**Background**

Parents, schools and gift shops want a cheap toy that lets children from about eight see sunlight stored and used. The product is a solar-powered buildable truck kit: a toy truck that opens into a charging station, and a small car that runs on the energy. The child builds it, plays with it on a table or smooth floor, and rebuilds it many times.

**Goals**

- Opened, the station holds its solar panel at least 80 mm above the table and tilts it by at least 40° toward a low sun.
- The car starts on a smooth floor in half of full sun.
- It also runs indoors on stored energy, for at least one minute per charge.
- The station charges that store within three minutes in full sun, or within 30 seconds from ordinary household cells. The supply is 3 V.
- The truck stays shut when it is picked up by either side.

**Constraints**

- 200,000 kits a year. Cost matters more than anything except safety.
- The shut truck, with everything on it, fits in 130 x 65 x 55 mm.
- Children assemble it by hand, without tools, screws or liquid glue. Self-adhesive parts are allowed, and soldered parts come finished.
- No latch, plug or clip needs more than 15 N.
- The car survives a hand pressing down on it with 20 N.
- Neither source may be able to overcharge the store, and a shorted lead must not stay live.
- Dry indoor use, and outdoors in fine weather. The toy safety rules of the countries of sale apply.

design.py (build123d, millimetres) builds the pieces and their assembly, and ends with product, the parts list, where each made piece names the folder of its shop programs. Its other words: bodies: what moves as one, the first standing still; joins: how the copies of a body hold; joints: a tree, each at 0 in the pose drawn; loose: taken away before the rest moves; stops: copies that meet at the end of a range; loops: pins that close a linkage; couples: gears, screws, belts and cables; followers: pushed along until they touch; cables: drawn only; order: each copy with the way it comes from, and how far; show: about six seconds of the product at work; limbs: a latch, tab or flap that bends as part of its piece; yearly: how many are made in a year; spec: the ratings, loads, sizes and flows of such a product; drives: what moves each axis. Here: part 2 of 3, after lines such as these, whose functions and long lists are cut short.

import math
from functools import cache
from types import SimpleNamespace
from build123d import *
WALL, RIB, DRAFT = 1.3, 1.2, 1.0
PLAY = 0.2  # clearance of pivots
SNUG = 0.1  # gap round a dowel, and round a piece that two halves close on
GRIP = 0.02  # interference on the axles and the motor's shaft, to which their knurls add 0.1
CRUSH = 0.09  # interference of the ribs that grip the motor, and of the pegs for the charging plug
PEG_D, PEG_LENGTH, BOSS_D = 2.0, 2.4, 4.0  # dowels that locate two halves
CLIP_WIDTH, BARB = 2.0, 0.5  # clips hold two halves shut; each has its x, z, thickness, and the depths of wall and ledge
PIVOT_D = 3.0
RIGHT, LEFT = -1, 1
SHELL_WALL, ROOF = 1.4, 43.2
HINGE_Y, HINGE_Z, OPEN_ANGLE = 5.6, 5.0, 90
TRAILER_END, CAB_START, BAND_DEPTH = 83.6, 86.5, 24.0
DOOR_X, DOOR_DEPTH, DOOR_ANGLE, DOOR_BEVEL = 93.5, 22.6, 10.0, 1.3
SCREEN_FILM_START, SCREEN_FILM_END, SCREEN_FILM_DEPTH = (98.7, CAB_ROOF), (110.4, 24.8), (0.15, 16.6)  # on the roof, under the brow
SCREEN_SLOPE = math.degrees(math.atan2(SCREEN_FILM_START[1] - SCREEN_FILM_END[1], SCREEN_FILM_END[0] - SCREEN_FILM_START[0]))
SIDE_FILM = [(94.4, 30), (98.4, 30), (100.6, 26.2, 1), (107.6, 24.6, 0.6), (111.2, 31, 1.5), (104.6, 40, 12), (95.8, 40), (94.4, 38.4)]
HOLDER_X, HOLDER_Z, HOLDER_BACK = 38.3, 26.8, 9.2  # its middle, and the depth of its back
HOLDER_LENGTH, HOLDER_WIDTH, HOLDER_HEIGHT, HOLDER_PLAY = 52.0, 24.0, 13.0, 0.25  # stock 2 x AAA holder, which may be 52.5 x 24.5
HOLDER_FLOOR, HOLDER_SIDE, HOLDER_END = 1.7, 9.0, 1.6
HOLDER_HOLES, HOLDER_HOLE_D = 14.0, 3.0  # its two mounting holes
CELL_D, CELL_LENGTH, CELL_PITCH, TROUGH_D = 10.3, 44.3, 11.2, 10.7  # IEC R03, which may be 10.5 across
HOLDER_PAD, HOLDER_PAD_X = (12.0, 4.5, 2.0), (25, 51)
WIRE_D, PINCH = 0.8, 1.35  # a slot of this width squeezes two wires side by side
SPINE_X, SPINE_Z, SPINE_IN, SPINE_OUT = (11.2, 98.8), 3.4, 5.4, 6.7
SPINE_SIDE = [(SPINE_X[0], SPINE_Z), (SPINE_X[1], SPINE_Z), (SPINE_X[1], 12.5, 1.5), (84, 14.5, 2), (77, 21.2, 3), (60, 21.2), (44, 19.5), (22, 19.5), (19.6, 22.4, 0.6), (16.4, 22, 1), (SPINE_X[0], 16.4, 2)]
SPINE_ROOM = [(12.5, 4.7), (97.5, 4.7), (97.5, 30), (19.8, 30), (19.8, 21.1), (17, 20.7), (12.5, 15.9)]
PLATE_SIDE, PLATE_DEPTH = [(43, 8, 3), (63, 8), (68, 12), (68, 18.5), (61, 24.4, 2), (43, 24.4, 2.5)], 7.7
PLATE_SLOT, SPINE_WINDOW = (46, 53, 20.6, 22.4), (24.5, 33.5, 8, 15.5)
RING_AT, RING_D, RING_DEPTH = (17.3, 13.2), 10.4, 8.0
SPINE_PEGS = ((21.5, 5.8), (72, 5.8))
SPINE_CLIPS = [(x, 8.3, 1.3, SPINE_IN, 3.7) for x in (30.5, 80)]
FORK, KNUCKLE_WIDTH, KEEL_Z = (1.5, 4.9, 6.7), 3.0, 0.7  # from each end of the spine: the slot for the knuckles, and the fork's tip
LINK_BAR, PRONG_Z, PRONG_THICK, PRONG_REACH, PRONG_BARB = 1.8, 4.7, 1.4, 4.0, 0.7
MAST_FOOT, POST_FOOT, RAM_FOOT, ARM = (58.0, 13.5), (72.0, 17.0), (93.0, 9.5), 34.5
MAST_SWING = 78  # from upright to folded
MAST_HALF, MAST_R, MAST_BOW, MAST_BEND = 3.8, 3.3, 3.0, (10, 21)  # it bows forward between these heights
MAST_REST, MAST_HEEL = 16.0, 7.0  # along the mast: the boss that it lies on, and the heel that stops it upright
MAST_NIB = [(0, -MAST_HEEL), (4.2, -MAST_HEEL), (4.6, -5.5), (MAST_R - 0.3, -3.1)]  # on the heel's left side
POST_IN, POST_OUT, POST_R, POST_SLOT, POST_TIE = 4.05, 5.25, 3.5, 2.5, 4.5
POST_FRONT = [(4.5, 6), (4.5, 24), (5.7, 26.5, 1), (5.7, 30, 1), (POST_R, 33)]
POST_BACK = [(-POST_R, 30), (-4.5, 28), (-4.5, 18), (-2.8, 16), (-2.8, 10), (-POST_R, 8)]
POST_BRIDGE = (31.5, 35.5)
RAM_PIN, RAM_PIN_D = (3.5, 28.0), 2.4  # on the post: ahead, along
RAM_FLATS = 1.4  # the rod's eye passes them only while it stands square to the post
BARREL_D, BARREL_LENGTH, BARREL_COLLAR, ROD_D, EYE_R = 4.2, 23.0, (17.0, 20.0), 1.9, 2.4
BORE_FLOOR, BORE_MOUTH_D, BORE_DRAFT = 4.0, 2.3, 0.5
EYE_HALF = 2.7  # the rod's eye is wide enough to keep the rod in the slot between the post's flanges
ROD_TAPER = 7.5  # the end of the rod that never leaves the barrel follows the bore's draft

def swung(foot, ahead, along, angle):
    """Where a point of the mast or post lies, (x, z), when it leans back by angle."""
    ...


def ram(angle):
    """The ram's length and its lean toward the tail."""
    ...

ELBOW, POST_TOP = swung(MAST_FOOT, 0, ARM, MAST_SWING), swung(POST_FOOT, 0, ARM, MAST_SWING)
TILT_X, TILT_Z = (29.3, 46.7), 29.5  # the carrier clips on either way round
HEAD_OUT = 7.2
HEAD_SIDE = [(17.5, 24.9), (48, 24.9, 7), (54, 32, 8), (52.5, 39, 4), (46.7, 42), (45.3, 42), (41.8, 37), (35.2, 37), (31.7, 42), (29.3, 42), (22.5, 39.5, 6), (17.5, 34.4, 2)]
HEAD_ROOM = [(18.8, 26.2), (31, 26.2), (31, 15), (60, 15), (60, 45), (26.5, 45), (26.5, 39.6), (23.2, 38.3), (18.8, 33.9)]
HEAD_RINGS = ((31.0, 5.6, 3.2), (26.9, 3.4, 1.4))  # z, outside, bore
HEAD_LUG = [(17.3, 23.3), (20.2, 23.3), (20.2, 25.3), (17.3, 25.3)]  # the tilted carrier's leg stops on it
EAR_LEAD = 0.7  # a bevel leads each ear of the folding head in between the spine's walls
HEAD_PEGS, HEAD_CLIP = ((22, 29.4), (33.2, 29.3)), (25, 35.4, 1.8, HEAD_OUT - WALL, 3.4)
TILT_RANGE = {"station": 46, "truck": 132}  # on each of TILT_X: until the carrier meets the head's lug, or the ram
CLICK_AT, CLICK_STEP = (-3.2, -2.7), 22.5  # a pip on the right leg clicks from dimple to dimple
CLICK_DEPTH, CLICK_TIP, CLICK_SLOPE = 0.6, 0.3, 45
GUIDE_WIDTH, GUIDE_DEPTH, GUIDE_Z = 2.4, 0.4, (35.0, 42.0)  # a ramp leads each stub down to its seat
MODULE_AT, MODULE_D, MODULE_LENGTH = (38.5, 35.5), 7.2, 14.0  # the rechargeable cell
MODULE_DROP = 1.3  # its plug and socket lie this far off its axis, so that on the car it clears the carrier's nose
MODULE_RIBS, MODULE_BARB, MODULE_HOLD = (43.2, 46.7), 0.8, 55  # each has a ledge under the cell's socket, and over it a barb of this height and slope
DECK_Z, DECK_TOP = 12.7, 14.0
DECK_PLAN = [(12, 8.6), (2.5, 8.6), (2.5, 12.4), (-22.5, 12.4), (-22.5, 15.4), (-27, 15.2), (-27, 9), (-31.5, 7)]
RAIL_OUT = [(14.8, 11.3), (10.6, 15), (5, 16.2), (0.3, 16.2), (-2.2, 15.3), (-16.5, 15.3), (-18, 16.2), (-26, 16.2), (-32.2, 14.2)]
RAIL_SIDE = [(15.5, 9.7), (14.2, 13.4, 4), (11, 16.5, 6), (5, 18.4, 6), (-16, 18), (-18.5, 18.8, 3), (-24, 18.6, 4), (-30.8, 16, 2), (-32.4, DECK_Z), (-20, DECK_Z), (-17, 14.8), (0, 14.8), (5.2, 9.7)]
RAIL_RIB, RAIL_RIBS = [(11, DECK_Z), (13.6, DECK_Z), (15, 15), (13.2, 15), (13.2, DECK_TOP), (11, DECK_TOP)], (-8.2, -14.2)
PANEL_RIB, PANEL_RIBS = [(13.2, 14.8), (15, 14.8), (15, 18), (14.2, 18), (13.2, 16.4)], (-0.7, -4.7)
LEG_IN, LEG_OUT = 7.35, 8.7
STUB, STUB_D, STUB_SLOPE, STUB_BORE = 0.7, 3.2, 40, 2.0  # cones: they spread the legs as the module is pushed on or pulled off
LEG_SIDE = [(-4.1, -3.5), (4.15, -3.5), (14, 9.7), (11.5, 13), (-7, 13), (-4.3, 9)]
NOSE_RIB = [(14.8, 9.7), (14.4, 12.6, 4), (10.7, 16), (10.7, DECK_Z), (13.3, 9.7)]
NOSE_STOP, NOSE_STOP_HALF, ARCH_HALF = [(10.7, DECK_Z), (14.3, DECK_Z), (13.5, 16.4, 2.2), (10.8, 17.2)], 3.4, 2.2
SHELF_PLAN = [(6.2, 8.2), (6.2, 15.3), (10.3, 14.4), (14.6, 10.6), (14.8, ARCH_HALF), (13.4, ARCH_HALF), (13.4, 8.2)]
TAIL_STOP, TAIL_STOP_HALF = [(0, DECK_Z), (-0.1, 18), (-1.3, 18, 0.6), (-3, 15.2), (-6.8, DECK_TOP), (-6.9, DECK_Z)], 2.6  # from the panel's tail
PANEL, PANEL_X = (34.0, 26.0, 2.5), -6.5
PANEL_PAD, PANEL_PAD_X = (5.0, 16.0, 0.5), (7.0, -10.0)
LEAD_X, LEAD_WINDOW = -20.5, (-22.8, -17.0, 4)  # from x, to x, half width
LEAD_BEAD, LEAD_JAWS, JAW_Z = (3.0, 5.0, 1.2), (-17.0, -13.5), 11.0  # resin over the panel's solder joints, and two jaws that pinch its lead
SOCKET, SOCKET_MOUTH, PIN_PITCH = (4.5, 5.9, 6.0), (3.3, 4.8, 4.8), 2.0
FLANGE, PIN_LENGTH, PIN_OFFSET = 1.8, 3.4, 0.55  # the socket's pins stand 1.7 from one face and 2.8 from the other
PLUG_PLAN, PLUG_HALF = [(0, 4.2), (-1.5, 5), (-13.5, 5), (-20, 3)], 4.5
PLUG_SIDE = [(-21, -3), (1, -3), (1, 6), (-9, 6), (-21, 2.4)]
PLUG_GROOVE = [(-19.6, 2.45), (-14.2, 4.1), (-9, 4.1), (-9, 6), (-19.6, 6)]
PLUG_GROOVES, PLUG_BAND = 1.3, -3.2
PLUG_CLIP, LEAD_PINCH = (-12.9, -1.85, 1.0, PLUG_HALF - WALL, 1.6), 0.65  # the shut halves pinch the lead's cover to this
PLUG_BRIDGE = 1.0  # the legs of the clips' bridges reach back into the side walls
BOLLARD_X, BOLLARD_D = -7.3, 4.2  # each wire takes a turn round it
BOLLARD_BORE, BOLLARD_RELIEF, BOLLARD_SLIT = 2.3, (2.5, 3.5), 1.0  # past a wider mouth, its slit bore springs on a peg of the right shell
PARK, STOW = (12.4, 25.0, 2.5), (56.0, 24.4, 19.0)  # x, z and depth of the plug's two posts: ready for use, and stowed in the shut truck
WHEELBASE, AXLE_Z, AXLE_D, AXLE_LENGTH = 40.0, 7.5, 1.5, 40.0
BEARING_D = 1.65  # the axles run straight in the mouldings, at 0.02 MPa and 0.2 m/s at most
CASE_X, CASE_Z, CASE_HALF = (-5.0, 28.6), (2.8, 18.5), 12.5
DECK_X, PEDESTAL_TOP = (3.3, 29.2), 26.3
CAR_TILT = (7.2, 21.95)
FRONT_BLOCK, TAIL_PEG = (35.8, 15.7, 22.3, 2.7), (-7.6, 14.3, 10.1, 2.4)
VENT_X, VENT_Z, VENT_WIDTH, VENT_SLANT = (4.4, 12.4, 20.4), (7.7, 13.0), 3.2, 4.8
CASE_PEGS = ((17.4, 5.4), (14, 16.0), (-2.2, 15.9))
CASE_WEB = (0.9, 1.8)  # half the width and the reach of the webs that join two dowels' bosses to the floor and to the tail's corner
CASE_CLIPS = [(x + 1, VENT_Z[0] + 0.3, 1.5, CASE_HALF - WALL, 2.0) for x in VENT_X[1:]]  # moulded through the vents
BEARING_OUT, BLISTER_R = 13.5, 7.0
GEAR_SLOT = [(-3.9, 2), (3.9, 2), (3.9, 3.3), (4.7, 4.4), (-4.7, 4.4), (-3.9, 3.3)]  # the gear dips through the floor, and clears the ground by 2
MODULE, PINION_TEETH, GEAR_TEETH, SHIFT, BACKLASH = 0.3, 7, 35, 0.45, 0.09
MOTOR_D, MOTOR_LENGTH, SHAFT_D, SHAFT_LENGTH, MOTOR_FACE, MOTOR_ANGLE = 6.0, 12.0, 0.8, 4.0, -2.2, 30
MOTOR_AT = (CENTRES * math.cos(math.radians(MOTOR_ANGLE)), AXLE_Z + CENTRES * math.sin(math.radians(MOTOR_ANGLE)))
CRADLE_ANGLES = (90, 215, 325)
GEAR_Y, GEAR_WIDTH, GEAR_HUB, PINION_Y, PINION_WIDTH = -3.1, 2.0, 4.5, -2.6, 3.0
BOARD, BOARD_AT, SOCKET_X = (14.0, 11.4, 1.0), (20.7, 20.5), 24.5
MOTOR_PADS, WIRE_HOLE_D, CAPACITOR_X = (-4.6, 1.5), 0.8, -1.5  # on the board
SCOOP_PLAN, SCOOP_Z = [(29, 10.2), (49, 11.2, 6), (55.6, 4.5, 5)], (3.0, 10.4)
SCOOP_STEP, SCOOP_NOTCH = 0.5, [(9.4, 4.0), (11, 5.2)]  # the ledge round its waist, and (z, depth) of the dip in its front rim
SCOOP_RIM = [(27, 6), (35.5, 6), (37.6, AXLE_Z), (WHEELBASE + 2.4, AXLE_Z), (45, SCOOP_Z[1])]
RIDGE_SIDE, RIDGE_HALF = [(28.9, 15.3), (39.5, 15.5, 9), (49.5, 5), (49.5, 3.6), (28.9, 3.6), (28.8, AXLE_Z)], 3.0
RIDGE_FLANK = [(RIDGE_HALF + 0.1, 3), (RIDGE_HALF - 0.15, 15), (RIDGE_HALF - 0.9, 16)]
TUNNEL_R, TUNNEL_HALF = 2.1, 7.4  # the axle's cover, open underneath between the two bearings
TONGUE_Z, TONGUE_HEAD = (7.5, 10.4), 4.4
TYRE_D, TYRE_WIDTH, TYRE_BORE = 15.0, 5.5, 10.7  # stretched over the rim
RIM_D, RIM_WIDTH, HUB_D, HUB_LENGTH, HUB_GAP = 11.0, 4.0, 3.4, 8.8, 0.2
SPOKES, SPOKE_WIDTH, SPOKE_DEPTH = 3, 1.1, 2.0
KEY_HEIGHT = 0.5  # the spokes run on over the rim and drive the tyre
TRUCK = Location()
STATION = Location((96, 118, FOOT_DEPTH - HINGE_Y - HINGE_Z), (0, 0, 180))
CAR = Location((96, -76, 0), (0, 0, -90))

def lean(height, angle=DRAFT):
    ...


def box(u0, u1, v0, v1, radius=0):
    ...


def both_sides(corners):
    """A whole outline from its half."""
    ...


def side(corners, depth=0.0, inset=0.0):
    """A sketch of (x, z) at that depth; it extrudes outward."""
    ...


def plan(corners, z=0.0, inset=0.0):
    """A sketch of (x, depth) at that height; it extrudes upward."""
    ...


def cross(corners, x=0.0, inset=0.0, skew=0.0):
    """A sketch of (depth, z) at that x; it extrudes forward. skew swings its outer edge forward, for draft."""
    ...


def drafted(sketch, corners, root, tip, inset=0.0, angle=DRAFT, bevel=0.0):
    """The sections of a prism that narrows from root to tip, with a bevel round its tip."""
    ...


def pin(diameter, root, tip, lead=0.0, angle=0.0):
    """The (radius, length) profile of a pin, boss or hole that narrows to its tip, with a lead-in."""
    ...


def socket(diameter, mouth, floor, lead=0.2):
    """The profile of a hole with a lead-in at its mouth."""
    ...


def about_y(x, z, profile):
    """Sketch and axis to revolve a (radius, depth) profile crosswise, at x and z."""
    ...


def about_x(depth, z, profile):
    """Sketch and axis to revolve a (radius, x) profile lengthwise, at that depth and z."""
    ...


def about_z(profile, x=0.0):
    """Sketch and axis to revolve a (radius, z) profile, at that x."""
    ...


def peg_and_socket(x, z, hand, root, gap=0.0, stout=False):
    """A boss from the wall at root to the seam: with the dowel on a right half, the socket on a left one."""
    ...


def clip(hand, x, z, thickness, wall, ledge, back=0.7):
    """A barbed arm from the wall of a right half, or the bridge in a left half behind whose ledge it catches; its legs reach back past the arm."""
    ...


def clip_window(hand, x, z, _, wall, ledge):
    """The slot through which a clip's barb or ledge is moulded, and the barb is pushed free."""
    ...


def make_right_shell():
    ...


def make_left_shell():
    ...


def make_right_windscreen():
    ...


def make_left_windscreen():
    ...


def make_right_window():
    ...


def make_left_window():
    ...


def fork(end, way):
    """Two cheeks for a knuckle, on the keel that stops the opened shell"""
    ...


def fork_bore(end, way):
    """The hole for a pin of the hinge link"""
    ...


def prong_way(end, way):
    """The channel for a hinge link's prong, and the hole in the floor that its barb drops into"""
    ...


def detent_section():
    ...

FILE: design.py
def spine_half(hand):
    behind = -MAST_R - BOSS_D / 2 - 0.05
    stops = swung(MAST_FOOT, behind + MAST_BOW, MAST_REST, MAST_SWING), swung(MAST_FOOT, behind, 1.3 - MAST_HEEL, 0)
    with BuildPart() as part:
        loft(drafted(side, SPINE_SIDE, 0, SPINE_OUT, bevel=0.3), ruled=True)
        loft(drafted(side, SPINE_ROOM, -1, SPINE_IN), ruled=True, mode=Mode.SUBTRACT)
        loft(drafted(side, PLATE_SIDE, SPINE_IN, PLATE_DEPTH, bevel=0.5), ruled=True)
        revolve(*about_y(*RING_AT, [(RING_D / 4, SPINE_OUT - 0.5), (RING_D / 2, SPINE_OUT - 0.5), (RING_D / 2 - 0.1, RING_DEPTH, 0.6), (RING_D / 4 + 0.1, RING_DEPTH, 0.4)]))
        extrude(side(box(RING_AT[0] - RING_D / 4 - 0.3, RING_AT[0] + RING_D / 4 + 0.3, RING_AT[1] - 0.5, RING_AT[1] + 0.5), SPINE_OUT - 0.5), 1.1)
        for window in (PLATE_SLOT, SPINE_WINDOW):
            extrude(side(box(*window, 0.5), SPINE_IN - 0.5), 4, mode=Mode.SUBTRACT)
        for foot in (MAST_FOOT, POST_FOOT):
            revolve(*about_y(*foot, [(0, SPINE_IN + 0.5), (2.7, SPINE_IN + 0.5), (2.6, PLATE_DEPTH + 0.6, 1), (0, PLATE_DEPTH + 0.6)]))
            revolve(*about_y(*foot, socket(PIVOT_D + PLAY, SPINE_IN, PLATE_DEPTH - 0.4)), mode=Mode.SUBTRACT)
        for end, way in zip(SPINE_X, (-1, 1)):
            add(fork(end, way))
            add([fork_bore(end, way), prong_way(end, way)], mode=Mode.SUBTRACT)
        add([peg_and_socket(*at, hand, SPINE_IN + 0.3, stout=at in stops) for at in (*SPINE_PEGS, *stops)])
        add(peg_and_socket(*RAM_FOOT, hand, SPINE_IN + 0.3, BARREL_D / 2 + PLAY, stout=True))
        for sizes in SPINE_CLIPS:
            add(clip(hand, *sizes))
            add(clip_window(hand, *sizes), mode=Mode.SUBTRACT)
        if hand == RIGHT:
            loft(drafted(side, detent_section(), SPINE_IN + 0.3, -MAST_HALF, -lean(SPINE_IN + MAST_HALF, 0.6), 0.6), ruled=True)
        else:
            mirror(about=Plane.XZ, mode=Mode.REPLACE)
    return part.part


def make_right_spine():
    return spine_half(RIGHT)


def make_left_spine():
    return spine_half(LEFT)


def make_hinge_link():
    """A staple: its pins pass through the knuckles and tie the spine's halves, its prong snaps into the spine; +x points away from it."""
    bar, low, catch = FORK[2] + 0.05, PRONG_Z + 0.05 - HINGE_Z, -PRONG_REACH - SNUG
    prong = [(bar + 0.5, low), (catch, low), (catch, low - PRONG_BARB), (catch - 0.4, low - PRONG_BARB), (catch - 1.5, low + 0.3), (catch - 1.5, low + PRONG_THICK), (bar + 0.5, low + PRONG_THICK)]
    with BuildPart() as part:
        with BuildSketch(Plane.YZ.offset(bar)):
            SlotCenterToCenter(2 * HINGE_Y, PIVOT_D + 0.2)
        extrude(amount=LINK_BAR)
        extrude(side(prong), CLIP_WIDTH / 2, both=True)
        for depth in (-HINGE_Y, HINGE_Y):
            revolve(*about_x(depth, 0, pin(PIVOT_D, bar + 0.5, -SNUG, 0.3)))
    return part.part


# ---------------------------------------------------------------- Mast, post, ram and head
def waist(half, reach=7.0, inset=0.0):
    """The plan of a link that is half wide at its parting and has draft to front and back."""
    return both_sides([(-reach, half - lean(reach) - inset), (0, half - inset), (reach, half - lean(reach) - inset)])


def mast_edge(ahead):
    """The bowed run of the mast's front or back, upward."""
    return [(ahead, 1.5), *[(ahead + MAST_BOW, z, 14) for z in MAST_BEND], (ahead, ARM - 2)]


def mast_side():
    r = MAST_R
    return [(-r, -MAST_HEEL, 0.6), (r, -MAST_HEEL, r), *mast_edge(r), (r, ARM + r, r - 0.3), (-r, ARM + r, r - 0.3), *mast_edge(-r)[::-1]]


def mast_channel(w=RIB):
    """The hollow in the mast's back, with a rib between the foot's pivots."""
    front = MAST_R - w
    with BuildPart() as part:
        extrude(side([(-5, w - MAST_HEEL + 0.1), (front - 0.1, w - MAST_HEEL + 0.3, 2), *mast_edge(front), (front - 0.1, ARM + MAST_R - w - 0.3, 1.7), (-5, ARM + MAST_R - w - 0.1)]), 4, both=True)
        extrude(plan(both_sides([(-5, MAST_HALF - w), (7, MAST_HALF - w - lean(12))]), -8), ARM + 16, mode=Mode.INTERSECT)
        extrude(side([(-6, -RIB / 2 + 0.05), (MAST_R, -RIB / 2 - 0.08), (MAST_R, RIB / 2 + 0.08), (-6, RIB / 2 - 0.05)]), 4, both=True, mode=Mode.SUBTRACT)
    return part.part


def make_mast():
    with BuildPart() as part:
        extrude(side(mast_side()), MAST_HALF + 1, both=True)
        extrude(plan(waist(MAST_HALF), -8), ARM + 16, mode=Mode.INTERSECT)
        extrude(side(MAST_NIB, 0.1 - MAST_HALF), RIB)
        add(mast_channel(), mode=Mode.SUBTRACT)
        for hand in (RIGHT, LEFT):
            revolve(*about_y(0, 0, pin(4.4, hand * (MAST_HALF - 0.5), hand * POST_OUT)))
            revolve(*about_y(0, 0, pin(PIVOT_D, hand * MAST_HALF, hand * (PLATE_DEPTH - 0.6), 0.2)))
            revolve(*about_y(0, ARM, pin(PIVOT_D, hand * (MAST_HALF - 0.5), hand * POST_OUT, 0.2)))
    return part.part


def post_slot(upper):
    """The room between the cheeks; it has draft to the back above the tie, and to the front beside it."""
    back, front = (POST_IN + 0.05, POST_IN - 0.1) if upper else (POST_IN - 0.05, POST_IN + 0.1)
    with BuildPart() as part:
        extrude(plan(both_sides([(-6, back), (7, front)]), POST_TIE), ARM if upper else -10)
    return part.part


def make_post():
    """Two flanged cheeks, between which the mast and the ram fold."""
    r, (flange_x, flange_z) = POST_R, POST_FRONT[0]
    cheek = [(-r, -r, r - 0.3), (r, -r, r - 0.3), *POST_FRONT, (r, ARM + r, r - 0.3), (-r, ARM + r, r - 0.3), *POST_BACK]
    with BuildPart() as part:
        extrude(side(cheek), POST_OUT + 1, both=True)
        extrude(plan(waist(POST_OUT), -5), ARM + 10, mode=Mode.INTERSECT)
        with BuildPart(mode=Mode.SUBTRACT):
            add([post_slot(True), post_slot(False)])
            # What stays between the cheeks: a tie at the foot, the flanges and the bridge at the top
            extrude(side(box(-r - 1, RIB - r, 1.5, POST_TIE)), POST_OUT, both=True, mode=Mode.SUBTRACT)
            extrude(side(box(r - RIB, r + 3, *POST_BRIDGE)), POST_OUT, both=True, mode=Mode.SUBTRACT)
            for depth in (POST_SLOT, -POST_OUT):
                extrude(side(box(flange_x - RIB, r + 3, flange_z + 0.5, POST_FRONT[1][1]), depth), POST_OUT - POST_SLOT, mode=Mode.SUBTRACT)
        with BuildSketch(Plane.XZ):
            with Locations(RAM_PIN):
                Circle(RAM_PIN_D / 2)
                Rectangle(2 * RAM_PIN_D, RAM_FLATS, mode=Mode.INTERSECT)
        extrude(amount=POST_IN + 0.3, both=True)
        for hand in (RIGHT, LEFT):
            for z, tip in ((0, PLATE_DEPTH - 0.6), (ARM, HEAD_OUT)):
                revolve(*about_y(0, z, pin(PIVOT_D, hand * (POST_OUT - 0.5), hand * tip, 0.2)))
    return part.part


def ram_bore():
    with BuildPart() as part:
        revolve(*about_z(pin(BORE_MOUTH_D, BARREL_LENGTH, BORE_FLOOR, angle=BORE_DRAFT)))
    return part.part


def make_ram_barrel():
    r, (low, high) = BARREL_D / 2, BARREL_COLLAR
    with BuildPart() as part:
        revolve(*about_z([(0, 1.3), (r - 0.1, 1.3), (r - 0.05, low), (r + 0.25, low + 0.3), (r + 0.25, high - 0.3), (r, high), (r, BARREL_LENGTH), (0, BARREL_LENGTH)]))
        for hand in (RIGHT, LEFT):
            revolve(*about_y(0, 0, pin(2 * EYE_R, 0, hand * r, 0.2)))
        revolve(*about_y(0, 0, pin(PEG_D + PLAY, -3, 3)), mode=Mode.SUBTRACT)
        add(ram_bore(), mode=Mode.SUBTRACT)
    return part.part


def make_ram_rod():
    """Its tip stops just short of the barrel's floor when the mast stands upright."""
    tip = BORE_FLOOR + 2 * PLAY - ram(0)[0]
    with BuildPart() as part:
        revolve(*about_z(pin(ROD_D, -1.5, tip + ROD_TAPER)))
        revolve(*about_z(pin(ROD_D, tip + ROD_TAPER, tip, 0.2, BORE_DRAFT)))
        revolve(*about_y(0, 0, pin(2 * EYE_R, -EYE_HALF, EYE_HALF)))
        revolve(*about_y(0, 0, pin(RAM_PIN_D + PLAY, -POST_IN, POST_IN)), mode=Mode.SUBTRACT)
        extrude(side(box(-(RAM_FLATS + PLAY) / 2, (RAM_FLATS + PLAY) / 2, 0, 2 * EYE_R)), POST_IN, both=True, mode=Mode.SUBTRACT)
    return part.part


def here(corners):
    """Places on the head, measured from the mast's top pivot."""
    return [(x - ELBOW[0], z - ELBOW[1], *rest) for x, z, *rest in corners]


def cone(diameter, slope, height, play=0.0):
    """The profile of a cone on a carrier's leg, of that diameter at its tip, or with play of its seat"""
    tip, root = HEAD_OUT - height - play, LEG_IN + 0.15
    return [(0, tip), (diameter / 2, tip), (diameter / 2 + lean(root - tip, 90 - slope), root), (0, root)]


def pip(play=0.0):
    return cone(CLICK_TIP, CLICK_SLOPE, CLICK_DEPTH, play)


def stub(play=0.0):
    return cone(STUB_D - 2 * lean(STUB, 90 - STUB_SLOPE), STUB_SLOPE, STUB, play)


def stub_seat(x, z, ramp, sunk):
    """The countersunk hole for a carrier's stub, and the ramp that leads down to it between two heights"""
    low, high = ramp
    with BuildPart() as part:
        revolve(*about_y(x, z, stub(0.02)))
        revolve(*about_y(x, z, pin(STUB_BORE, HEAD_OUT - WALL - 0.5, HEAD_OUT)))
        extrude(cross([(HEAD_OUT + 0.2, low), (HEAD_OUT, low), (HEAD_OUT - sunk, high), (HEAD_OUT - sunk, high + 0.5), (HEAD_OUT + 0.2, high + 0.5)], x - GUIDE_WIDTH / 2), GUIDE_WIDTH)
    return part.part


def module_rib(x):
    """A ledge under the rechargeable cell's socket and a barb over it; the head's cheeks spread as the cell clicks in"""
    middle, root = MODULE_AT[1] - MODULE_DROP - ELBOW[1], HEAD_OUT - WALL + 0.3
    low, high, flank, tip = middle - SOCKET[0] / 2 - 0.05, middle + SOCKET[0] / 2, SOCKET[1] / 2 + SNUG, SOCKET[1] / 2 - MODULE_BARB
    crest = high + lean(flank - tip, 90 - MODULE_HOLD)
    section = [(root, low - RIB), (1.5, low - RIB + 0.1), (1.5, low - 0.02), (flank, low), (flank, high), (tip, crest), (tip, crest + 0.2), (flank + SNUG, crest + 1.6), (root, crest + 1.65)]
    with BuildPart() as part:
        loft([cross(section, x - ELBOW[0], skew=-0.6), cross(section, x + RIB - 0.1 - ELBOW[0], skew=0.6)], ruled=True)
    return part.part


def head_half(hand):
    """A cradle for the rechargeable cell and the solar module, about the mast's top pivot."""
    inside, back, low = HEAD_OUT - WALL, HEAD_SIDE[0][0], HEAD_SIDE[0][1]
    seat, level = (MODULE_D + PLAY) / 2, MODULE_AT[1]

    def ear(x, z, r):
        return here([(x - r, z - r, r - 0.4), (x + r, z - r, r - 0.4), (x + r + 1.6, low + 1.2), (x - r, low + 1.2)])

    with BuildPart() as part:
        loft(drafted(side, here(HEAD_SIDE), 0, HEAD_OUT, bevel=0.3), ruled=True)
        loft(drafted(side, here(HEAD_ROOM), -1, inside), ruled=True, mode=Mode.SUBTRACT)
        loft(drafted(side, here(HEAD_LUG), 0, LEG_OUT, angle=0.6), ruled=True)
        loft(drafted(side, ear(*ELBOW, MAST_R), MAST_HALF + 0.15, POST_OUT, angle=0, bevel=EAR_LEAD), ruled=True)
        extrude(side(ear(*POST_TOP, PIVOT_D), SPINE_IN), HEAD_OUT - 0.35 - SPINE_IN)
        for z, outside, bore in HEAD_RINGS:
            with BuildPart():
                revolve(*about_x(0, z - ELBOW[1], [(bore / 2, back + 0.6 - ELBOW[0]), (outside / 2, back + 0.6 - ELBOW[0]), (outside / 2, back - 1 - ELBOW[0], 0.3), (bore / 2, back - 1 - ELBOW[0], 0.3)]))
                split(bisect_by=Plane.XZ, keep=Keep.TOP)
        for x, z, bore in here([(*ELBOW, PIVOT_D + PLAY), (*POST_TOP, PIVOT_D + PLAY), (*MODULE_AT, 2 * seat)]):
            revolve(*about_y(x, z, pin(bore, MAST_HALF, HEAD_OUT + 1)), mode=Mode.SUBTRACT)
        tilts = here([(x, TILT_Z) for x in TILT_X])
        add([stub_seat(*tilt, [z - ELBOW[1] for z in GUIDE_Z], GUIDE_DEPTH) for tilt in tilts], mode=Mode.SUBTRACT)
        for k in range(round(TILT_RANGE["truck" if hand == RIGHT else "station"] / CLICK_STEP) + 1):
            revolve(*about_y(*swung(tilts[hand == RIGHT], -hand * CLICK_AT[0], CLICK_AT[1], hand * k * CLICK_STEP), pip(0.02)), mode=Mode.SUBTRACT)
        # The cell drops into open seats
        extrude(side(here(box(MODULE_AT[0] - seat, MODULE_AT[0] + seat, level, level + seat)), MAST_HALF), HEAD_OUT, mode=Mode.SUBTRACT)
        add([module_rib(x) for x in MODULE_RIBS])
        add([peg_and_socket(*at, hand, inside + 0.3) for at in here(HEAD_PEGS)])
        add(clip(hand, *here([HEAD_CLIP])[0]))
        add(clip_window(hand, *here([HEAD_CLIP])[0]), mode=Mode.SUBTRACT)
        if hand == LEFT:
            mirror(about=Plane.XZ, mode=Mode.REPLACE)
    return part.part


def make_right_head():
    return head_half(RIGHT)


def make_left_head():
    return head_half(LEFT)


# ---------------------------------------------------------------- Solar module
def stub_window():
    """The opening in the deck through which a leg's stub and pip are moulded"""
    with BuildPart() as part:
        for front, floor in ((STUB_D / 2 + 0.7, 0), (-STUB_D / 2 - 0.3, CLICK_AT[1])):
            loft(drafted(plan, box(CLICK_AT[0] - 1.3, front, LEG_IN - 2.6, LEG_IN + 0.25), DECK_TOP + 1, floor, angle=0.6), ruled=True)
    return part.part


def make_carrier():
    rail = [*RAIL_OUT, *[(x - 0.6 * (x > 10), depth - WALL) for x, depth in RAIL_OUT[::-1]]]
    tail = PANEL_X - PANEL[0] / 2 - 0.2
    with BuildPart() as part:
        loft(drafted(plan, rail, 9, 19, -0.08, 0.6), ruled=True)
        extrude(side(RAIL_SIDE), 18, mode=Mode.INTERSECT)
        extrude(plan([*DECK_PLAN, (DECK_PLAN[-1][0], 0), (DECK_PLAN[0][0], 0)], DECK_Z), DECK_TOP - DECK_Z)
        # Leg, and the shelf and bar that tie it to the rail and the nose
        with BuildPart():
            extrude(side(LEG_SIDE), 12)
            extrude(cross([(LEG_IN + 0.1, -4), (LEG_OUT - 0.1, -4), (LEG_OUT + 0.1, 13.5), (LEG_IN - 0.1, 13.5)], -8), 24, mode=Mode.INTERSECT)
        extrude(plan(SHELF_PLAN, NOSE_RIB[0][1]), WALL)
        add(stub_window(), mode=Mode.SUBTRACT)
        revolve(*about_y(0, 0, stub()))
        for depth in (ARCH_HALF, LEG_IN):
            extrude(side(NOSE_RIB, depth), RIB)
        # Stops for the panel: at the nose, at the tail and along the rail
        extrude(side(NOSE_STOP), NOSE_STOP_HALF)
        extrude(side([(tail + x, *rest) for x, *rest in TAIL_STOP]), TAIL_STOP_HALF)
        for x in RAIL_RIBS:
            extrude(cross(RAIL_RIB, x - RIB / 2), RIB)
        for x in PANEL_RIBS:
            extrude(cross(PANEL_RIB, x - RIB / 2), RIB)
        extrude(plan(box(*LEAD_WINDOW[:2], -1, LEAD_WINDOW[2]), DECK_Z - 1), 3, mode=Mode.SUBTRACT)
        # The panel's lead is drawn forward out of that window, between two jaws
        extrude(plan(box(*LEAD_JAWS, PINCH / 2, PINCH / 2 + RIB), JAW_Z), DECK_TOP - JAW_Z)
        extrude(plan(box(LEAD_JAWS[0] - 1, LEAD_JAWS[1] - 1, -1, PINCH / 2), DECK_Z - 1), 3, mode=Mode.SUBTRACT)
        mirror(about=Plane.XZ)
        with BuildPart():
            revolve(*about_y(*CLICK_AT, pip()))
            extrude(side(LEG_SIDE), LEG_OUT, mode=Mode.INTERSECT)
    return part.part


def make_panel():
    """Four cells in series under a dome of resin, with a bead of resin over the lead's joints."""
    with BuildPart() as part:
        with BuildSketch():
            RectangleRounded(*PANEL[:2], 2)
        extrude(amount=PANEL[2])
        fillet(part.edges().group_by(Axis.Z)[-1], 1.4)
        length, width, height = LEAD_BEAD
        loft(drafted(plan, box(LEAD_X - PANEL_X - length / 2, LEAD_X - PANEL_X + length / 2, -width / 2, width / 2, 1), 0, -height, angle=20), ruled=True)
    return part.part


def pad(length, width, thickness):
    with BuildPart() as part:
        with BuildSketch():
            RectangleRounded(length, width, 0.5)
        extrude(amount=thickness)
    return part.part


def make_panel_pad():
    return pad(*PANEL_PAD)


def make_holder_pad():
    return pad(*HOLDER_PAD)


# ---------------------------------------------------------------- Electrics
def make_holder():
    """Its back on z = 0, with a lipped trough, a spring and a button for each cell."""
    axis, end = HOLDER_FLOOR + CELL_D / 2, HOLDER_LENGTH / 2 - HOLDER_END
    with BuildPart() as part:
        extrude(plan(box(-HOLDER_LENGTH / 2, HOLDER_LENGTH / 2, -HOLDER_WIDTH / 2, HOLDER_WIDTH / 2, 1)), HOLDER_HEIGHT)
        extrude(plan(box(-end, end, -HOLDER_WIDTH, HOLDER_WIDTH), HOLDER_SIDE), HOLDER_HEIGHT, mode=Mode.SUBTRACT)
        with Locations(Plane.XY.reverse()):
            with GridLocations(HOLDER_HOLES, 0, 2, 1):
                CounterSinkHole(HOLDER_HOLE_D / 2, HOLDER_HOLE_D / 2 + 0.6)
        for way in (-1, 1):
            revolve(*about_x(way * CELL_PITCH / 2, axis, pin(TROUGH_D, -end, end)), mode=Mode.SUBTRACT)
            revolve(*about_x(way * CELL_PITCH / 2, axis, pin(3.4, way * (end + 0.5), way * CELL_LENGTH / 2)))
            revolve(*about_x(way * CELL_PITCH / 2, axis, pin(6, -way * (end + 0.5), -way * CELL_LENGTH / 2, angle=20)))
    return part.part


def make_cell():
    r = CELL_D / 2
    with BuildPart() as part:
        revolve(*about_z([(0, 0), (r - 0.4, 0), (r, 0.5), (r, 42.6), (r - 0.4, 43.1), (1.85, 43.1), (1.85, CELL_LENGTH), (0, CELL_LENGTH)]))
    return part.part


def make_socket():
    """Top entry, standing on z = 0, with two solder pins."""
    with BuildPart() as part:
        Box(*SOCKET, align=(Align.CENTER, Align.CENTER, Align.MIN))
        with Locations((0, 0, SOCKET[2])):
            Box(*SOCKET_MOUTH, align=(Align.CENTER, Align.CENTER, Align.MAX), mode=Mode.SUBTRACT)
        with Locations((PIN_OFFSET, -PIN_PITCH / 2, 0), (PIN_OFFSET, PIN_PITCH / 2, 0)):
            Cylinder(0.3, PIN_LENGTH, align=(Align.CENTER, Align.CENTER, Align.MAX))
    return part.part


def make_connector():
    """The crimp housing: its flange on z = 0, its nose below."""
    with BuildPart() as part:
        Box(*SOCKET[:2], FLANGE, align=(Align.CENTER, Align.CENTER, Align.MIN))
        Box(SOCKET_MOUTH[0] + 0.02, SOCKET_MOUTH[1] + 0.02, SOCKET_MOUTH[2] - 0.1, align=(Align.CENTER, Align.CENTER, Align.MAX))
        with Locations(*[(0, way * PIN_PITCH / 2, z) for way in (-1, 1) for z in (FLANGE, -SOCKET_MOUTH[2])]):
            Box(1.6, 1.2, 2, mode=Mode.SUBTRACT)
    return part.part


def make_charging_connector():
    """A longer crimp housing of the same pattern, with a collar; its nose points to +x."""
    with BuildPart() as part:
        extrude(cross(box(-SOCKET_MOUTH[1] / 2, SOCKET_MOUTH[1] / 2, -SOCKET_MOUTH[0] / 2, SOCKET_MOUTH[0] / 2), -WALL - 0.1), 7.5)
        extrude(cross(box(-SOCKET[1] / 2, SOCKET[1] / 2, -SOCKET[0] / 2, SOCKET[0] / 2), -WALL - 0.05 - FLANGE), FLANGE)
        with Locations(*[(x, way * PIN_PITCH / 2, 0) for x in (6, -WALL - FLANGE) for way in (-1, 1)]):
            Box(3, 1.2, 1.6, mode=Mode.SUBTRACT)
    return part.part


def make_cell_module():
    """The rechargeable cell in its sleeve, crosswise. It is charged through the socket toward +x; the plug toward -x fits the car's socket, and stands on it."""
    r, level = MODULE_D / 2, -MODULE_DROP
    with BuildPart() as part:
        for hand in (RIGHT, LEFT):
            revolve(*about_y(0, 0, pin(MODULE_D, 0, hand * MODULE_LENGTH / 2, 0.4)))
        extrude(cross(box(-SOCKET[1] / 2, SOCKET[1] / 2, level - SOCKET[0] / 2, level + SOCKET[0] / 2), -r - FLANGE), FLANGE + MODULE_D + SOCKET[2])
        with Locations((r + SOCKET[2], 0, level)):
            Box(*SOCKET_MOUTH[::-1], align=(Align.MAX, Align.CENTER, Align.CENTER), mode=Mode.SUBTRACT)
        with Locations((-r - FLANGE, 0, level)):
            Box(SOCKET_MOUTH[2] - 0.1, *SOCKET_MOUTH[1::-1], align=(Align.MAX, Align.CENTER, Align.CENTER))
        with Locations(*[(-r - FLANGE - SOCKET_MOUTH[2], way * PIN_PITCH / 2, level) for way in (-1, 1)]):
            Box(2, 1.2, 1.6, mode=Mode.SUBTRACT)
    return part.part


def plug_body(w):
    """A half of the charging plug's housing, w inside its skin."""
    with BuildPart() as part:
        loft(drafted(plan, both_sides(PLUG_PLAN), -w, PLUG_HALF - w, w, bevel=1.3 - 0.6 * w), ruled=True)
        extrude(side(PLUG_SIDE, 0, w), 6, both=True, mode=Mode.INTERSECT)
    return part.part


def plug_notches():
    """The openings for the connector and for the lead."""
    with BuildPart() as part:
        extrude(cross(box(-SOCKET_MOUTH[1] / 2 - SNUG, SOCKET_MOUTH[1] / 2 + SNUG, -1, SOCKET_MOUTH[0] / 2 + SNUG), -2), 3)
        extrude(cross(box(-1.1, 1.1, -1, LEAD_PINCH / 2), PLUG_PLAN[-1][0] - 1), 3)
    return part.part


def plug_pair(shape):
    """A clip or its window, turned to stand in the plug on both sides of the lead."""
    turned = shape.rotate(Axis.X, -90)
    return [turned, turned.mirror(Plane.XZ)]

def plug_half(lower):
    hand = RIGHT if lower else LEFT
    with BuildPart() as part:
        add(plug_body(0))
        # A band behind the connector, and two grooves toward the lead
        with BuildPart(mode=Mode.SUBTRACT):
            extrude(cross(box(-6, 6, -1, 6), PLUG_BAND - 0.5), 1)
            add(plug_body(0.3), mode=Mode.SUBTRACT)
        for way in (-1, 1):
            extrude(side(PLUG_GROOVE, way * PLUG_GROOVES - 0.55), 1.1, mode=Mode.SUBTRACT)
        add([plug_body(WALL), plug_notches()], mode=Mode.SUBTRACT)
        # A rib behind the connector's collar
        for way in (-1, 1):
            extrude(plan(box(-WALL - FLANGE - 1.1, -WALL - FLANGE - 0.1, way * 2.4, way * 4), 0), PLUG_HALF - 1)
        with BuildPart():
            add(plug_pair(clip(hand, *PLUG_CLIP, PLUG_BRIDGE)))
            if not lower:
                add(plug_body(WALL / 2), mode=Mode.INTERSECT)
        add(plug_pair(clip_window(hand, *PLUG_CLIP)), mode=Mode.SUBTRACT)
        if lower:
            # The bollard reaches up to the other half, so that the wires can't slip off it
            inside, (mouth_d, mouth) = PLUG_HALF - WALL, BOLLARD_RELIEF
            revolve(*about_z(pin(BOLLARD_D + lean(2 * inside), inside + 0.3, 0.2 - inside, angle=0.6), BOLLARD_X))
            for profile in (pin(mouth_d, PLUG_HALF + 1, PLUG_HALF - mouth, 0.3), pin(BOLLARD_BORE, PLUG_HALF, -inside, angle=0.6)):
                revolve(*about_z(profile, BOLLARD_X), mode=Mode.SUBTRACT)
            slit = box(BOLLARD_X - BOLLARD_D / 2 - 0.2, BOLLARD_X, -BOLLARD_SLIT / 2, BOLLARD_SLIT / 2)
            loft(drafted(plan, slit, -inside, inside, -lean(2 * inside, 0.6), 0.6), ruled=True, mode=Mode.SUBTRACT)
            mirror(about=Plane.XY, mode=Mode.REPLACE)
    return part.part


def make_upper_plug_shell():
    return plug_half(False)


def make_lower_plug_shell():
    return plug_half(True)


# ---------------------------------------------------------------- Solar car
def case_body(w):
    """Gearbox, pedestal, front block and the blister over the gear, w inside their skin."""
    front, low, high, half = FRONT_BLOCK
    shoulder = box(CASE_X[0] + 0.7, CASE_X[1] - 0.7, CASE_Z[0] + 1.4, CASE_Z[1] - 2.4)
    with BuildPart() as part:
        loft([*drafted(side, box(*CASE_X, *CASE_Z), -w, CASE_HALF - 1.5 - 0.6 * w, w, 0.7), side(shoulder, CASE_HALF - w, 0.7 * w)], ruled=True)
        loft(drafted(side, box(*DECK_X, CASE_Z[1] - 3, PEDESTAL_TOP), -w, HEAD_OUT - w, w, bevel=0.6 - 0.3 * w), ruled=True)
        extrude(side(box(CASE_X[1] - 3.5, front, low, high, 0.4), -w, w), half)
        with BuildPart():
            revolve(*about_y(0, AXLE_Z, pin(2 * (BLISTER_R - w), -w, 7.2 - w, angle=DRAFT)))
            loft(drafted(side, box(-BLISTER_R - 1, BLISTER_R + 1, *CASE_Z), -w, CASE_HALF, w, 0.7), ruled=True, mode=Mode.INTERSECT)
    return part.part


def case_notches(hand):
    """Openings for the socket and for the nose's tongue, and in the right half for the gear."""
    with BuildPart() as part:
        if hand == RIGHT:
            loft(drafted(side, GEAR_SLOT, -1, GEAR_WIDTH - GEAR_Y + 0.5, -0.1), ruled=True)
        extrude(plan(box(SOCKET_X - SOCKET[0] / 2 - 0.2, SOCKET_X + SOCKET[0] / 2 + 0.2, -1, SOCKET[1] / 2 + 0.2), PEDESTAL_TOP - 2), 3)
        extrude(cross(box(-1, RIDGE_HALF + SNUG, TONGUE_Z[0] - SNUG, TONGUE_Z[1] + SNUG), CASE_X[1] - 2), 3)
    return part.part


def cradle_rib(angle, inner, spread=0.0):
    """The section of a rib that points at the motor's axis; spread widens it at its root, for draft."""
    c, s = math.cos(math.radians(angle)), math.sin(math.radians(angle))
    return [(MOTOR_AT[0] + u * c - v * s, MOTOR_AT[1] + u * s + v * c) for u, v in box(inner, MOTOR_D / 2 + 1.4 + spread, -0.6 - spread, 0.6 + spread)]


def case_half(hand):
    peg_tip, peg_z, peg_depth, peg_d = TAIL_PEG
    wall, ledge, board_tail = CASE_HALF - WALL, HEAD_OUT - WALL, BOARD_AT[0] - BOARD[0] / 2
    with BuildPart() as part:
        add(case_body(0))
        revolve(*about_y(0, AXLE_Z, pin(3.8, wall, BEARING_OUT, 0.2)))
        revolve(*about_x(peg_depth, peg_z, pin(peg_d, CASE_X[0] + 0.8, peg_tip, 0.2)))
        extrude(side(box(13, DECK_X[1] + 1, CASE_Z[1] + 0.02, CASE_Z[1] + 1), HEAD_OUT - 0.4), 1, mode=Mode.SUBTRACT)
        add([case_body(WALL), case_notches(hand)], mode=Mode.SUBTRACT)
        for x in VENT_X:
            vent = [(x, VENT_Z[0], 0.3), (x + VENT_WIDTH, VENT_Z[0], 0.3), (x + VENT_WIDTH - VENT_SLANT, VENT_Z[1], 0.3), (x - VENT_SLANT, VENT_Z[1], 0.3)]
            loft([side(vent, wall - 0.2, 0.1), side(vent, CASE_HALF - 0.3, 0.1), side(vent, CASE_HALF + 0.1, -0.3)], ruled=True, mode=Mode.SUBTRACT)
        revolve(*about_y(0, AXLE_Z, socket(BEARING_D, wall, BEARING_OUT + 1)), mode=Mode.SUBTRACT)
        add(stub_seat(*CAR_TILT, (CAR_TILT[1] + STUB_D / 2 + 0.5, PEDESTAL_TOP), STUB), mode=Mode.SUBTRACT)
        # The board's slot
        extrude(side(box(board_tail - RIB, DECK_X[1] - 0.8, BOARD_AT[1] - 1.05, BOARD_AT[1] + BOARD[2] + 1.05), ledge - 1.1), 1.4)
        extrude(side(box(board_tail - SNUG, board_tail + BOARD[0] + SNUG, BOARD_AT[1] - SNUG, BOARD_AT[1] + BOARD[2] + SNUG), ledge - 2), 1.9, mode=Mode.SUBTRACT)
        with BuildPart():
            add([peg_and_socket(x, z, hand, wall + 0.3) for x, z in CASE_PEGS])
            if hand == LEFT:
                add(case_body(WALL / 4), mode=Mode.INTERSECT)
        if hand == RIGHT:
            (floor_x, floor_z), _, (tail_x, tail_z) = CASE_PEGS
            half, reach = CASE_WEB
            for web in (box(floor_x - half, floor_x + half, floor_z - reach, floor_z), box(tail_x - reach, tail_x + half, tail_z - half, tail_z + reach)):
                loft(drafted(side, web, wall + 0.1, 0, angle=0.6), ruled=True)
        for sizes in CASE_CLIPS:
            add(clip(hand, *sizes))
            add(clip_window(hand, *sizes), mode=Mode.SUBTRACT)
        # The motor lies between three ribs of the left half; a stepped post of the right half keeps it and the pinion in place
        if hand == RIGHT:
            revolve(*about_y(*swung(CAR_TILT, *CLICK_AT, 0), pip(0.02)), mode=Mode.SUBTRACT)
            for inner, tip in ((1.9, SNUG - MOTOR_FACE), (0.7, PINION_WIDTH - PINION_Y + PLAY)):
                loft(drafted(side, cradle_rib(CRADLE_ANGLES[0], inner, 0.1), wall + 0.3, tip, angle=0.6), ruled=True)
        else:
            for angle in CRADLE_ANGLES:
                loft([side(cradle_rib(angle, (MOTOR_D - CRUSH) / 2, spread), depth) for depth, spread in ((2, 0), (wall + 0.3, 0.15))], ruled=True)
            extrude(side(cradle_rib(CRADLE_ANGLES[0], 2), MOTOR_FACE + MOTOR_LENGTH + SNUG), wall + 0.3 - MOTOR_FACE - MOTOR_LENGTH)
            # A tongue of its floor shuts the right half's slot as far as the gear
            reach = GEAR_SLOT[1][0] - SNUG
            loft(drafted(side, box(-reach, reach, CASE_Z[0] + 0.05, CASE_Z[0] + WALL - 0.05), 0.5, GEAR_Y + 0.5), ruled=True)
            mirror(about=Plane.XZ, mode=Mode.REPLACE)
    return part.part


def make_right_case():
    return case_half(RIGHT)


def make_left_case():
    return case_half(LEFT)


def scoop(w):
    """The nose's dish, w inside its skin."""
    corners, (low, high) = both_sides(SCOOP_PLAN), SCOOP_Z
    with BuildPart() as part:
        waist_levels = (low + 4.3 + 0.5 * w, 0.3 + SCOOP_STEP + w), (low + 4.5 + w, 0.3 + w)
        loft([plan(corners, *level) for level in ((low + w, 3 + 0.4 * w), (low + 2 + 0.6 * w, 1.5 + w), *waist_levels, (high + w, w))], ruled=True)
    return part.part


def scoop_notch():
    with BuildPart() as part:
        extrude(cross([(depth, z) for z, depth in both_sides(SCOOP_NOTCH)], SCOOP_PLAN[-1][0] - 4), 20)
    return part.part


def ridge_room(w=RIB):
    """The hollow under the nose's ridge"""
    with BuildPart() as part:
        extrude(side([(28.8 + w, 2), (29 + w, 15.3 - w), (39.2, 15.5 - w, 8), (47.6 - w, 5.5), (47.8 - w, 2)]), RIDGE_HALF, both=True)
        extrude(cross([(w - RIDGE_HALF - 0.1, 1), (RIDGE_HALF + 0.1 - w, 1), (RIDGE_HALF - 0.15 - w, 16), (w + 0.15 - RIDGE_HALF, 16)], 25), 30, mode=Mode.INTERSECT)
    return part.part


def make_nose():
    """The grey scoop that carries the front axle."""
    def tunnel(r):
        return [(WHEELBASE - r - 0.15, 1), (WHEELBASE + r + 0.15, 1), (WHEELBASE + r, AXLE_Z + r, r - 0.1), (WHEELBASE - r, AXLE_Z + r, r - 0.1)]

    with BuildPart() as part:
        extrude(side(tunnel(TUNNEL_R)), BEARING_OUT, both=True)
        add(scoop(WALL / 2), mode=Mode.INTERSECT)
        with BuildPart():
            add(scoop(0))
            add([scoop(WALL), scoop_notch()], mode=Mode.SUBTRACT)
            extrude(side([*SCOOP_RIM, (SCOOP_RIM[-1][0], 12), (SCOOP_RIM[0][0], 12)]), BEARING_OUT, both=True, mode=Mode.SUBTRACT)
        with BuildPart():
            extrude(side(RIDGE_SIDE), RIDGE_HALF + 1, both=True)
            extrude(cross([*RIDGE_FLANK, *[(-depth, z) for depth, z in RIDGE_FLANK[::-1]]], 25), 30, mode=Mode.INTERSECT)
        revolve(*about_y(WHEELBASE, AXLE_Z, pin(4, -BEARING_OUT, BEARING_OUT)))
        # The tongue that the gearbox halves close on
        neck = CASE_X[1] - WALL - 0.15
        extrude(plan(both_sides([(CASE_X[1] + 0.8, RIDGE_HALF), (neck, RIDGE_HALF), (neck, TONGUE_HEAD), (neck - 1.3, TONGUE_HEAD)]), TONGUE_Z[0]), TONGUE_Z[1] - TONGUE_Z[0])
        add(ridge_room(), mode=Mode.SUBTRACT)
        extrude(side(tunnel(AXLE_D / 2 + PLAY)), TUNNEL_HALF, both=True, mode=Mode.SUBTRACT)
        for hand in (RIGHT, LEFT):
            revolve(*about_y(WHEELBASE, AXLE_Z, socket(BEARING_D, hand * BEARING_OUT, 0)), mode=Mode.SUBTRACT)
    return part.part


def tyre_keys(length):
    with BuildPart() as part:
        with BuildSketch(Plane.XY.offset(HUB_LENGTH - RIB)):
            with PolarLocations(RIM_D / 2, SPOKES):
                Rectangle(2 * KEY_HEIGHT, SPOKE_WIDTH)
        extrude(amount=-length)
    return part.part


def make_hub():
    """Three spokes; its inner end on z = 0."""
    face = HUB_LENGTH - RIB
    with BuildPart() as part:
        revolve(*about_z([(0, 0), (HUB_D / 2 - 0.1, 0), (HUB_D / 2, face - SPOKE_DEPTH), (HUB_D / 2, HUB_LENGTH, 0.4), (0, HUB_LENGTH)]))
        revolve(*about_z([(RIM_D / 2 - RIB + 0.1, face - RIM_WIDTH), (RIM_D / 2, face - RIM_WIDTH), (RIM_D / 2, face, 0.3), (RIM_D / 2 - RIB, face)]))
        with BuildSketch(Plane.XY.offset(face - SPOKE_DEPTH)):
            with PolarLocations(RIM_D / 4, SPOKES):
                Rectangle((RIM_D - HUB_D) / 2, SPOKE_WIDTH)
        extrude(amount=SPOKE_DEPTH)
        add(tyre_keys(RIM_WIDTH))
        revolve(*about_z(socket(AXLE_D - GRIP, 0, AXLE_LENGTH / 2 - BEARING_OUT - HUB_GAP + 0.05)), mode=Mode.SUBTRACT)
    return part.part


def make_tyre():
    """A black cup over the hub, in the hub's frame."""
    inner, face = HUB_LENGTH - TYRE_WIDTH, HUB_LENGTH - RIB
    with BuildPart() as part:
        revolve(*about_z([(TYRE_BORE / 2, inner), (TYRE_D / 2, inner, 0.6), (TYRE_D / 2, HUB_LENGTH, 0.6), (HUB_D / 2, HUB_LENGTH), (HUB_D / 2, face), (TYRE_BORE / 2, face)]))
        add(tyre_keys(TYRE_WIDTH), mode=Mode.SUBTRACT)
    return part.part


def axle_profile():
    r, end = AXLE_D / 2, AXLE_LENGTH / 2
    return [(0, -end), (r - 0.2, -end), (r, 0.3 - end), (r, end - 0.3), (r - 0.2, end), (0, end)]


def axle():
    with BuildPart() as part:
        revolve(*about_z(axle_profile()))
    return part.part


def make_rear_axle():
    """Knurled under the gear and both hubs."""
    return axle()


def make_front_axle():
    """Knurled under both hubs."""
    return axle()


def teeth(count, shift, thinned=0.0):
    """An involute gear's outline, with a tooth on +x."""
    pressure, pitch = math.radians(20), MODULE * count / 2
    base, root, tip = pitch * math.cos(pressure), pitch + MODULE * (shift - 1.25), pitch + MODULE * (min(shift, 0.3) + 1)

    def spot(radius, middle, way):
        roll = math.acos(min(base / radius, 1))
        half = (MODULE * (math.pi / 2 + 2 * shift * math.tan(pressure)) - thinned) / (2 * pitch) + math.tan(pressure) - pressure - math.tan(roll) + roll
        return Vector(radius * math.cos(middle + way * half), radius * math.sin(middle + way * half))

    edges, start = [], max(base, root)
    for k in range(count):
        middle, following = 2 * math.pi * k / count, 2 * math.pi * (k + 1) / count
        up, down = ([spot(r, middle, way) for r in (start, (start + tip) / 2, tip)] for way in (-1, 1))
        edges += [Edge.make_three_point_arc(*up), Edge.make_line(up[2], down[2]), Edge.make_three_point_arc(*down[::-1])]
        gap = [down[0], *([spot(root, middle, 1), spot(root, following, -1)] if root < base else []), spot(start, following, -1)]
        edges += [Edge.make_line(a, b) for a, b in zip(gap, gap[1:])]
    return Face(Wire(edges))


def make_gear():
    with BuildPart() as part:
        extrude(teeth(GEAR_TEETH, -SHIFT, BACKLASH), GEAR_WIDTH)
        revolve(*about_z(pin(3.4, 1, GEAR_HUB, 0.2)))
        revolve(*about_z(socket(AXLE_D - GRIP, 0, GEAR_HUB + 1)), mode=Mode.SUBTRACT)
    return part.part


def make_pinion():
    with BuildPart() as part:
        extrude(teeth(PINION_TEETH, SHIFT), PINION_WIDTH)
        revolve(*about_z(pin(SHAFT_D - GRIP, -1, PINION_WIDTH + 1)), mode=Mode.SUBTRACT)
    return part.part


def make_motor():
    """The can of a 6 x 12 coreless motor, its face on z = 0"""
    with BuildPart() as part:
        revolve(*about_z([(SHAFT_D / 2 + 0.03, 0), (MOTOR_D / 2, 0, 0.3), (MOTOR_D / 2, -MOTOR_LENGTH, 0.3), (0, -MOTOR_LENGTH), (0, 1.9 - MOTOR_LENGTH), (SHAFT_D / 2 + 0.03, 1.9 - MOTOR_LENGTH)]))
    return part.part


def make_motor_shaft():
    with BuildPart() as part:
        revolve(*about_z(pin(SHAFT_D, 2 - MOTOR_LENGTH, SHAFT_LENGTH, 0.1)))
    return part.part


def make_board():
    """It carries the socket and a noise capacitor"""
    with BuildPart() as part:
        with BuildSketch():
            RectangleRounded(*BOARD[:2], 0.5)
            with Locations(*[(SOCKET_X + PIN_OFFSET - BOARD_AT[0], way * PIN_PITCH / 2) for way in (-1, 1)]):
                Circle(0.375, mode=Mode.SUBTRACT)
            with Locations(*[(MOTOR_PADS[0], way * MOTOR_PADS[1]) for way in (-1, 1)]):
                Circle(WIRE_HOLE_D / 2, mode=Mode.SUBTRACT)
        extrude(amount=BOARD[2])
    return part.part


# ---------------------------------------------------------------- Where everything lies
def at(x, z, lean_back=0.0):
    return Location((x, 0, z), (0, -lean_back, 0))


def about(centre, angles):
    return Location(centre, angles) * Location(tuple(-v for v in centre))


def solar_places(tilt):
    pads = [tilt * at(x, DECK_TOP) for x in PANEL_PAD_X]
    return SimpleNamespace(carrier=tilt, pads=pads, panel=tilt * at(PANEL_X, DECK_TOP + PANEL_PAD[2]))


def station_places(name, number, spine, opened):
    """The places of a station's pieces: shut as a truck, or opened with its mast up."""
    swing, angle = (0, OPEN_ANGLE) if opened else (MAST_SWING, 0)
    right, left = (spine * about((0, hand * HINGE_Y, HINGE_Z), (-hand * angle, 0, 0)) for hand in (RIGHT, LEFT))
    head = spine * at(*swung(MAST_FOOT, 0, ARM, swing))
    cradle = head * at(-ELBOW[0], -ELBOW[1])
    holder = left * Location((HOLDER_X, HOLDER_BACK, HOLDER_Z), (-90, 0, 0))
    door = (DOOR_X, DOOR_DEPTH, SIDE_FILM[0][1])
    post_x, post_z, post_top = PARK if opened else STOW
    plug = right * Location((post_x, PLUG_HALF - post_top, post_z), (-90, 0, 180 * opened)) * Pos(-BOLLARD_X)
    return SimpleNamespace(
        name=name, number=number, opened=opened, spine=spine, right=right, left=left, head=head, cradle=cradle, holder=holder, plug=plug,
        links=[spine * Location((x, 0, HINGE_Z), (0, 0, turn)) for x, turn in zip(SPINE_X, (180, 0))],
        right_screen=right * at(*SCREEN_FILM_START, -SCREEN_SLOPE),
        left_screen=left * at(*SCREEN_FILM_START, -SCREEN_SLOPE),
        right_window=right * Location((door[0], -door[1], door[2]), (0, 0, DOOR_ANGLE)) * Rot(90, 0, 0),
        left_window=left * Location(door, (0, 0, 180 - DOOR_ANGLE)) * Rot(90, 0, 0),
        cells=[holder * Location((-way * CELL_LENGTH / 2, -way * CELL_PITCH / 2, HOLDER_FLOOR + CELL_D / 2), (0, way * 90, 0)) for way in (-1, 1)],
        holder_pads=[left * Location((x, BAND_DEPTH - SHELL_WALL, HOLDER_Z + CELL_PITCH / 2 + 0.8), (90, 0, 0)) for x in HOLDER_PAD_X],
        mast=spine * at(*MAST_FOOT, swing),
        post=spine * at(*POST_FOOT, swing),
        barrel=spine * at(*RAM_FOOT, ram(swing)[1]),
        rod=spine * at(*swung(POST_FOOT, *RAM_PIN, swing), ram(swing)[1]),
        module=cradle * at(*MODULE_AT),
        connector=cradle * at(MODULE_AT[0] + MODULE_D / 2 + SOCKET[2], MODULE_AT[1] - MODULE_DROP, -90),
        solar=solar_places(cradle * at(TILT_X[not opened], TILT_Z) * Rot(0, 0, 180 * opened)),
    )


def crosswise(x, y, z, hand, turn=0.0):
    """A place on the car whose +z points to that side."""
    return CAR * Location((x, y, z), (-hand * 90, 0, turn))


truck, station = stations = station_places("truck", 1, TRUCK, False), station_places("station", 2, STATION, True)
car_solar = solar_places(CAR * at(*CAR_TILT))
solar_modules = truck.solar, station.solar, car_solar
wheels = [crosswise(x, hand * (BEARING_OUT + HUB_GAP), AXLE_Z, hand, 30) for x in (0, WHEELBASE) for hand in (RIGHT, LEFT)]
motor = crosswise(MOTOR_AT[0], MOTOR_FACE, MOTOR_AT[1], RIGHT)
car_socket = CAR * at(SOCKET_X, BOARD_AT[1] + BOARD[2])

if __name__ == "__main__":
    right_shell, left_shell, right_spine, left_spine = make_right_shell(), make_left_shell(), make_right_spine(), make_left_spine()
    right_screen, left_screen, right_window, left_window = make_right_windscreen(), make_left_windscreen(), make_right_window(), make_left_window()
    link, mast, post, barrel, rod = make_hinge_link(), make_mast(), make_post(), make_ram_barrel(), make_ram_rod()
    right_head, left_head, module, connector = make_right_head(), make_left_head(), make_cell_module(), make_connector()
    holder, cell, holder_pad = make_holder(), make_cell(), make_holder_pad()
    upper_plug, lower_plug, charging_connector = make_upper_plug_shell(), make_lower_plug_shell(), make_charging_connector()
    carrier, panel, panel_pad, hub, tyre = make_carrier(), make_panel(), make_panel_pad(), make_hub(), make_tyre()
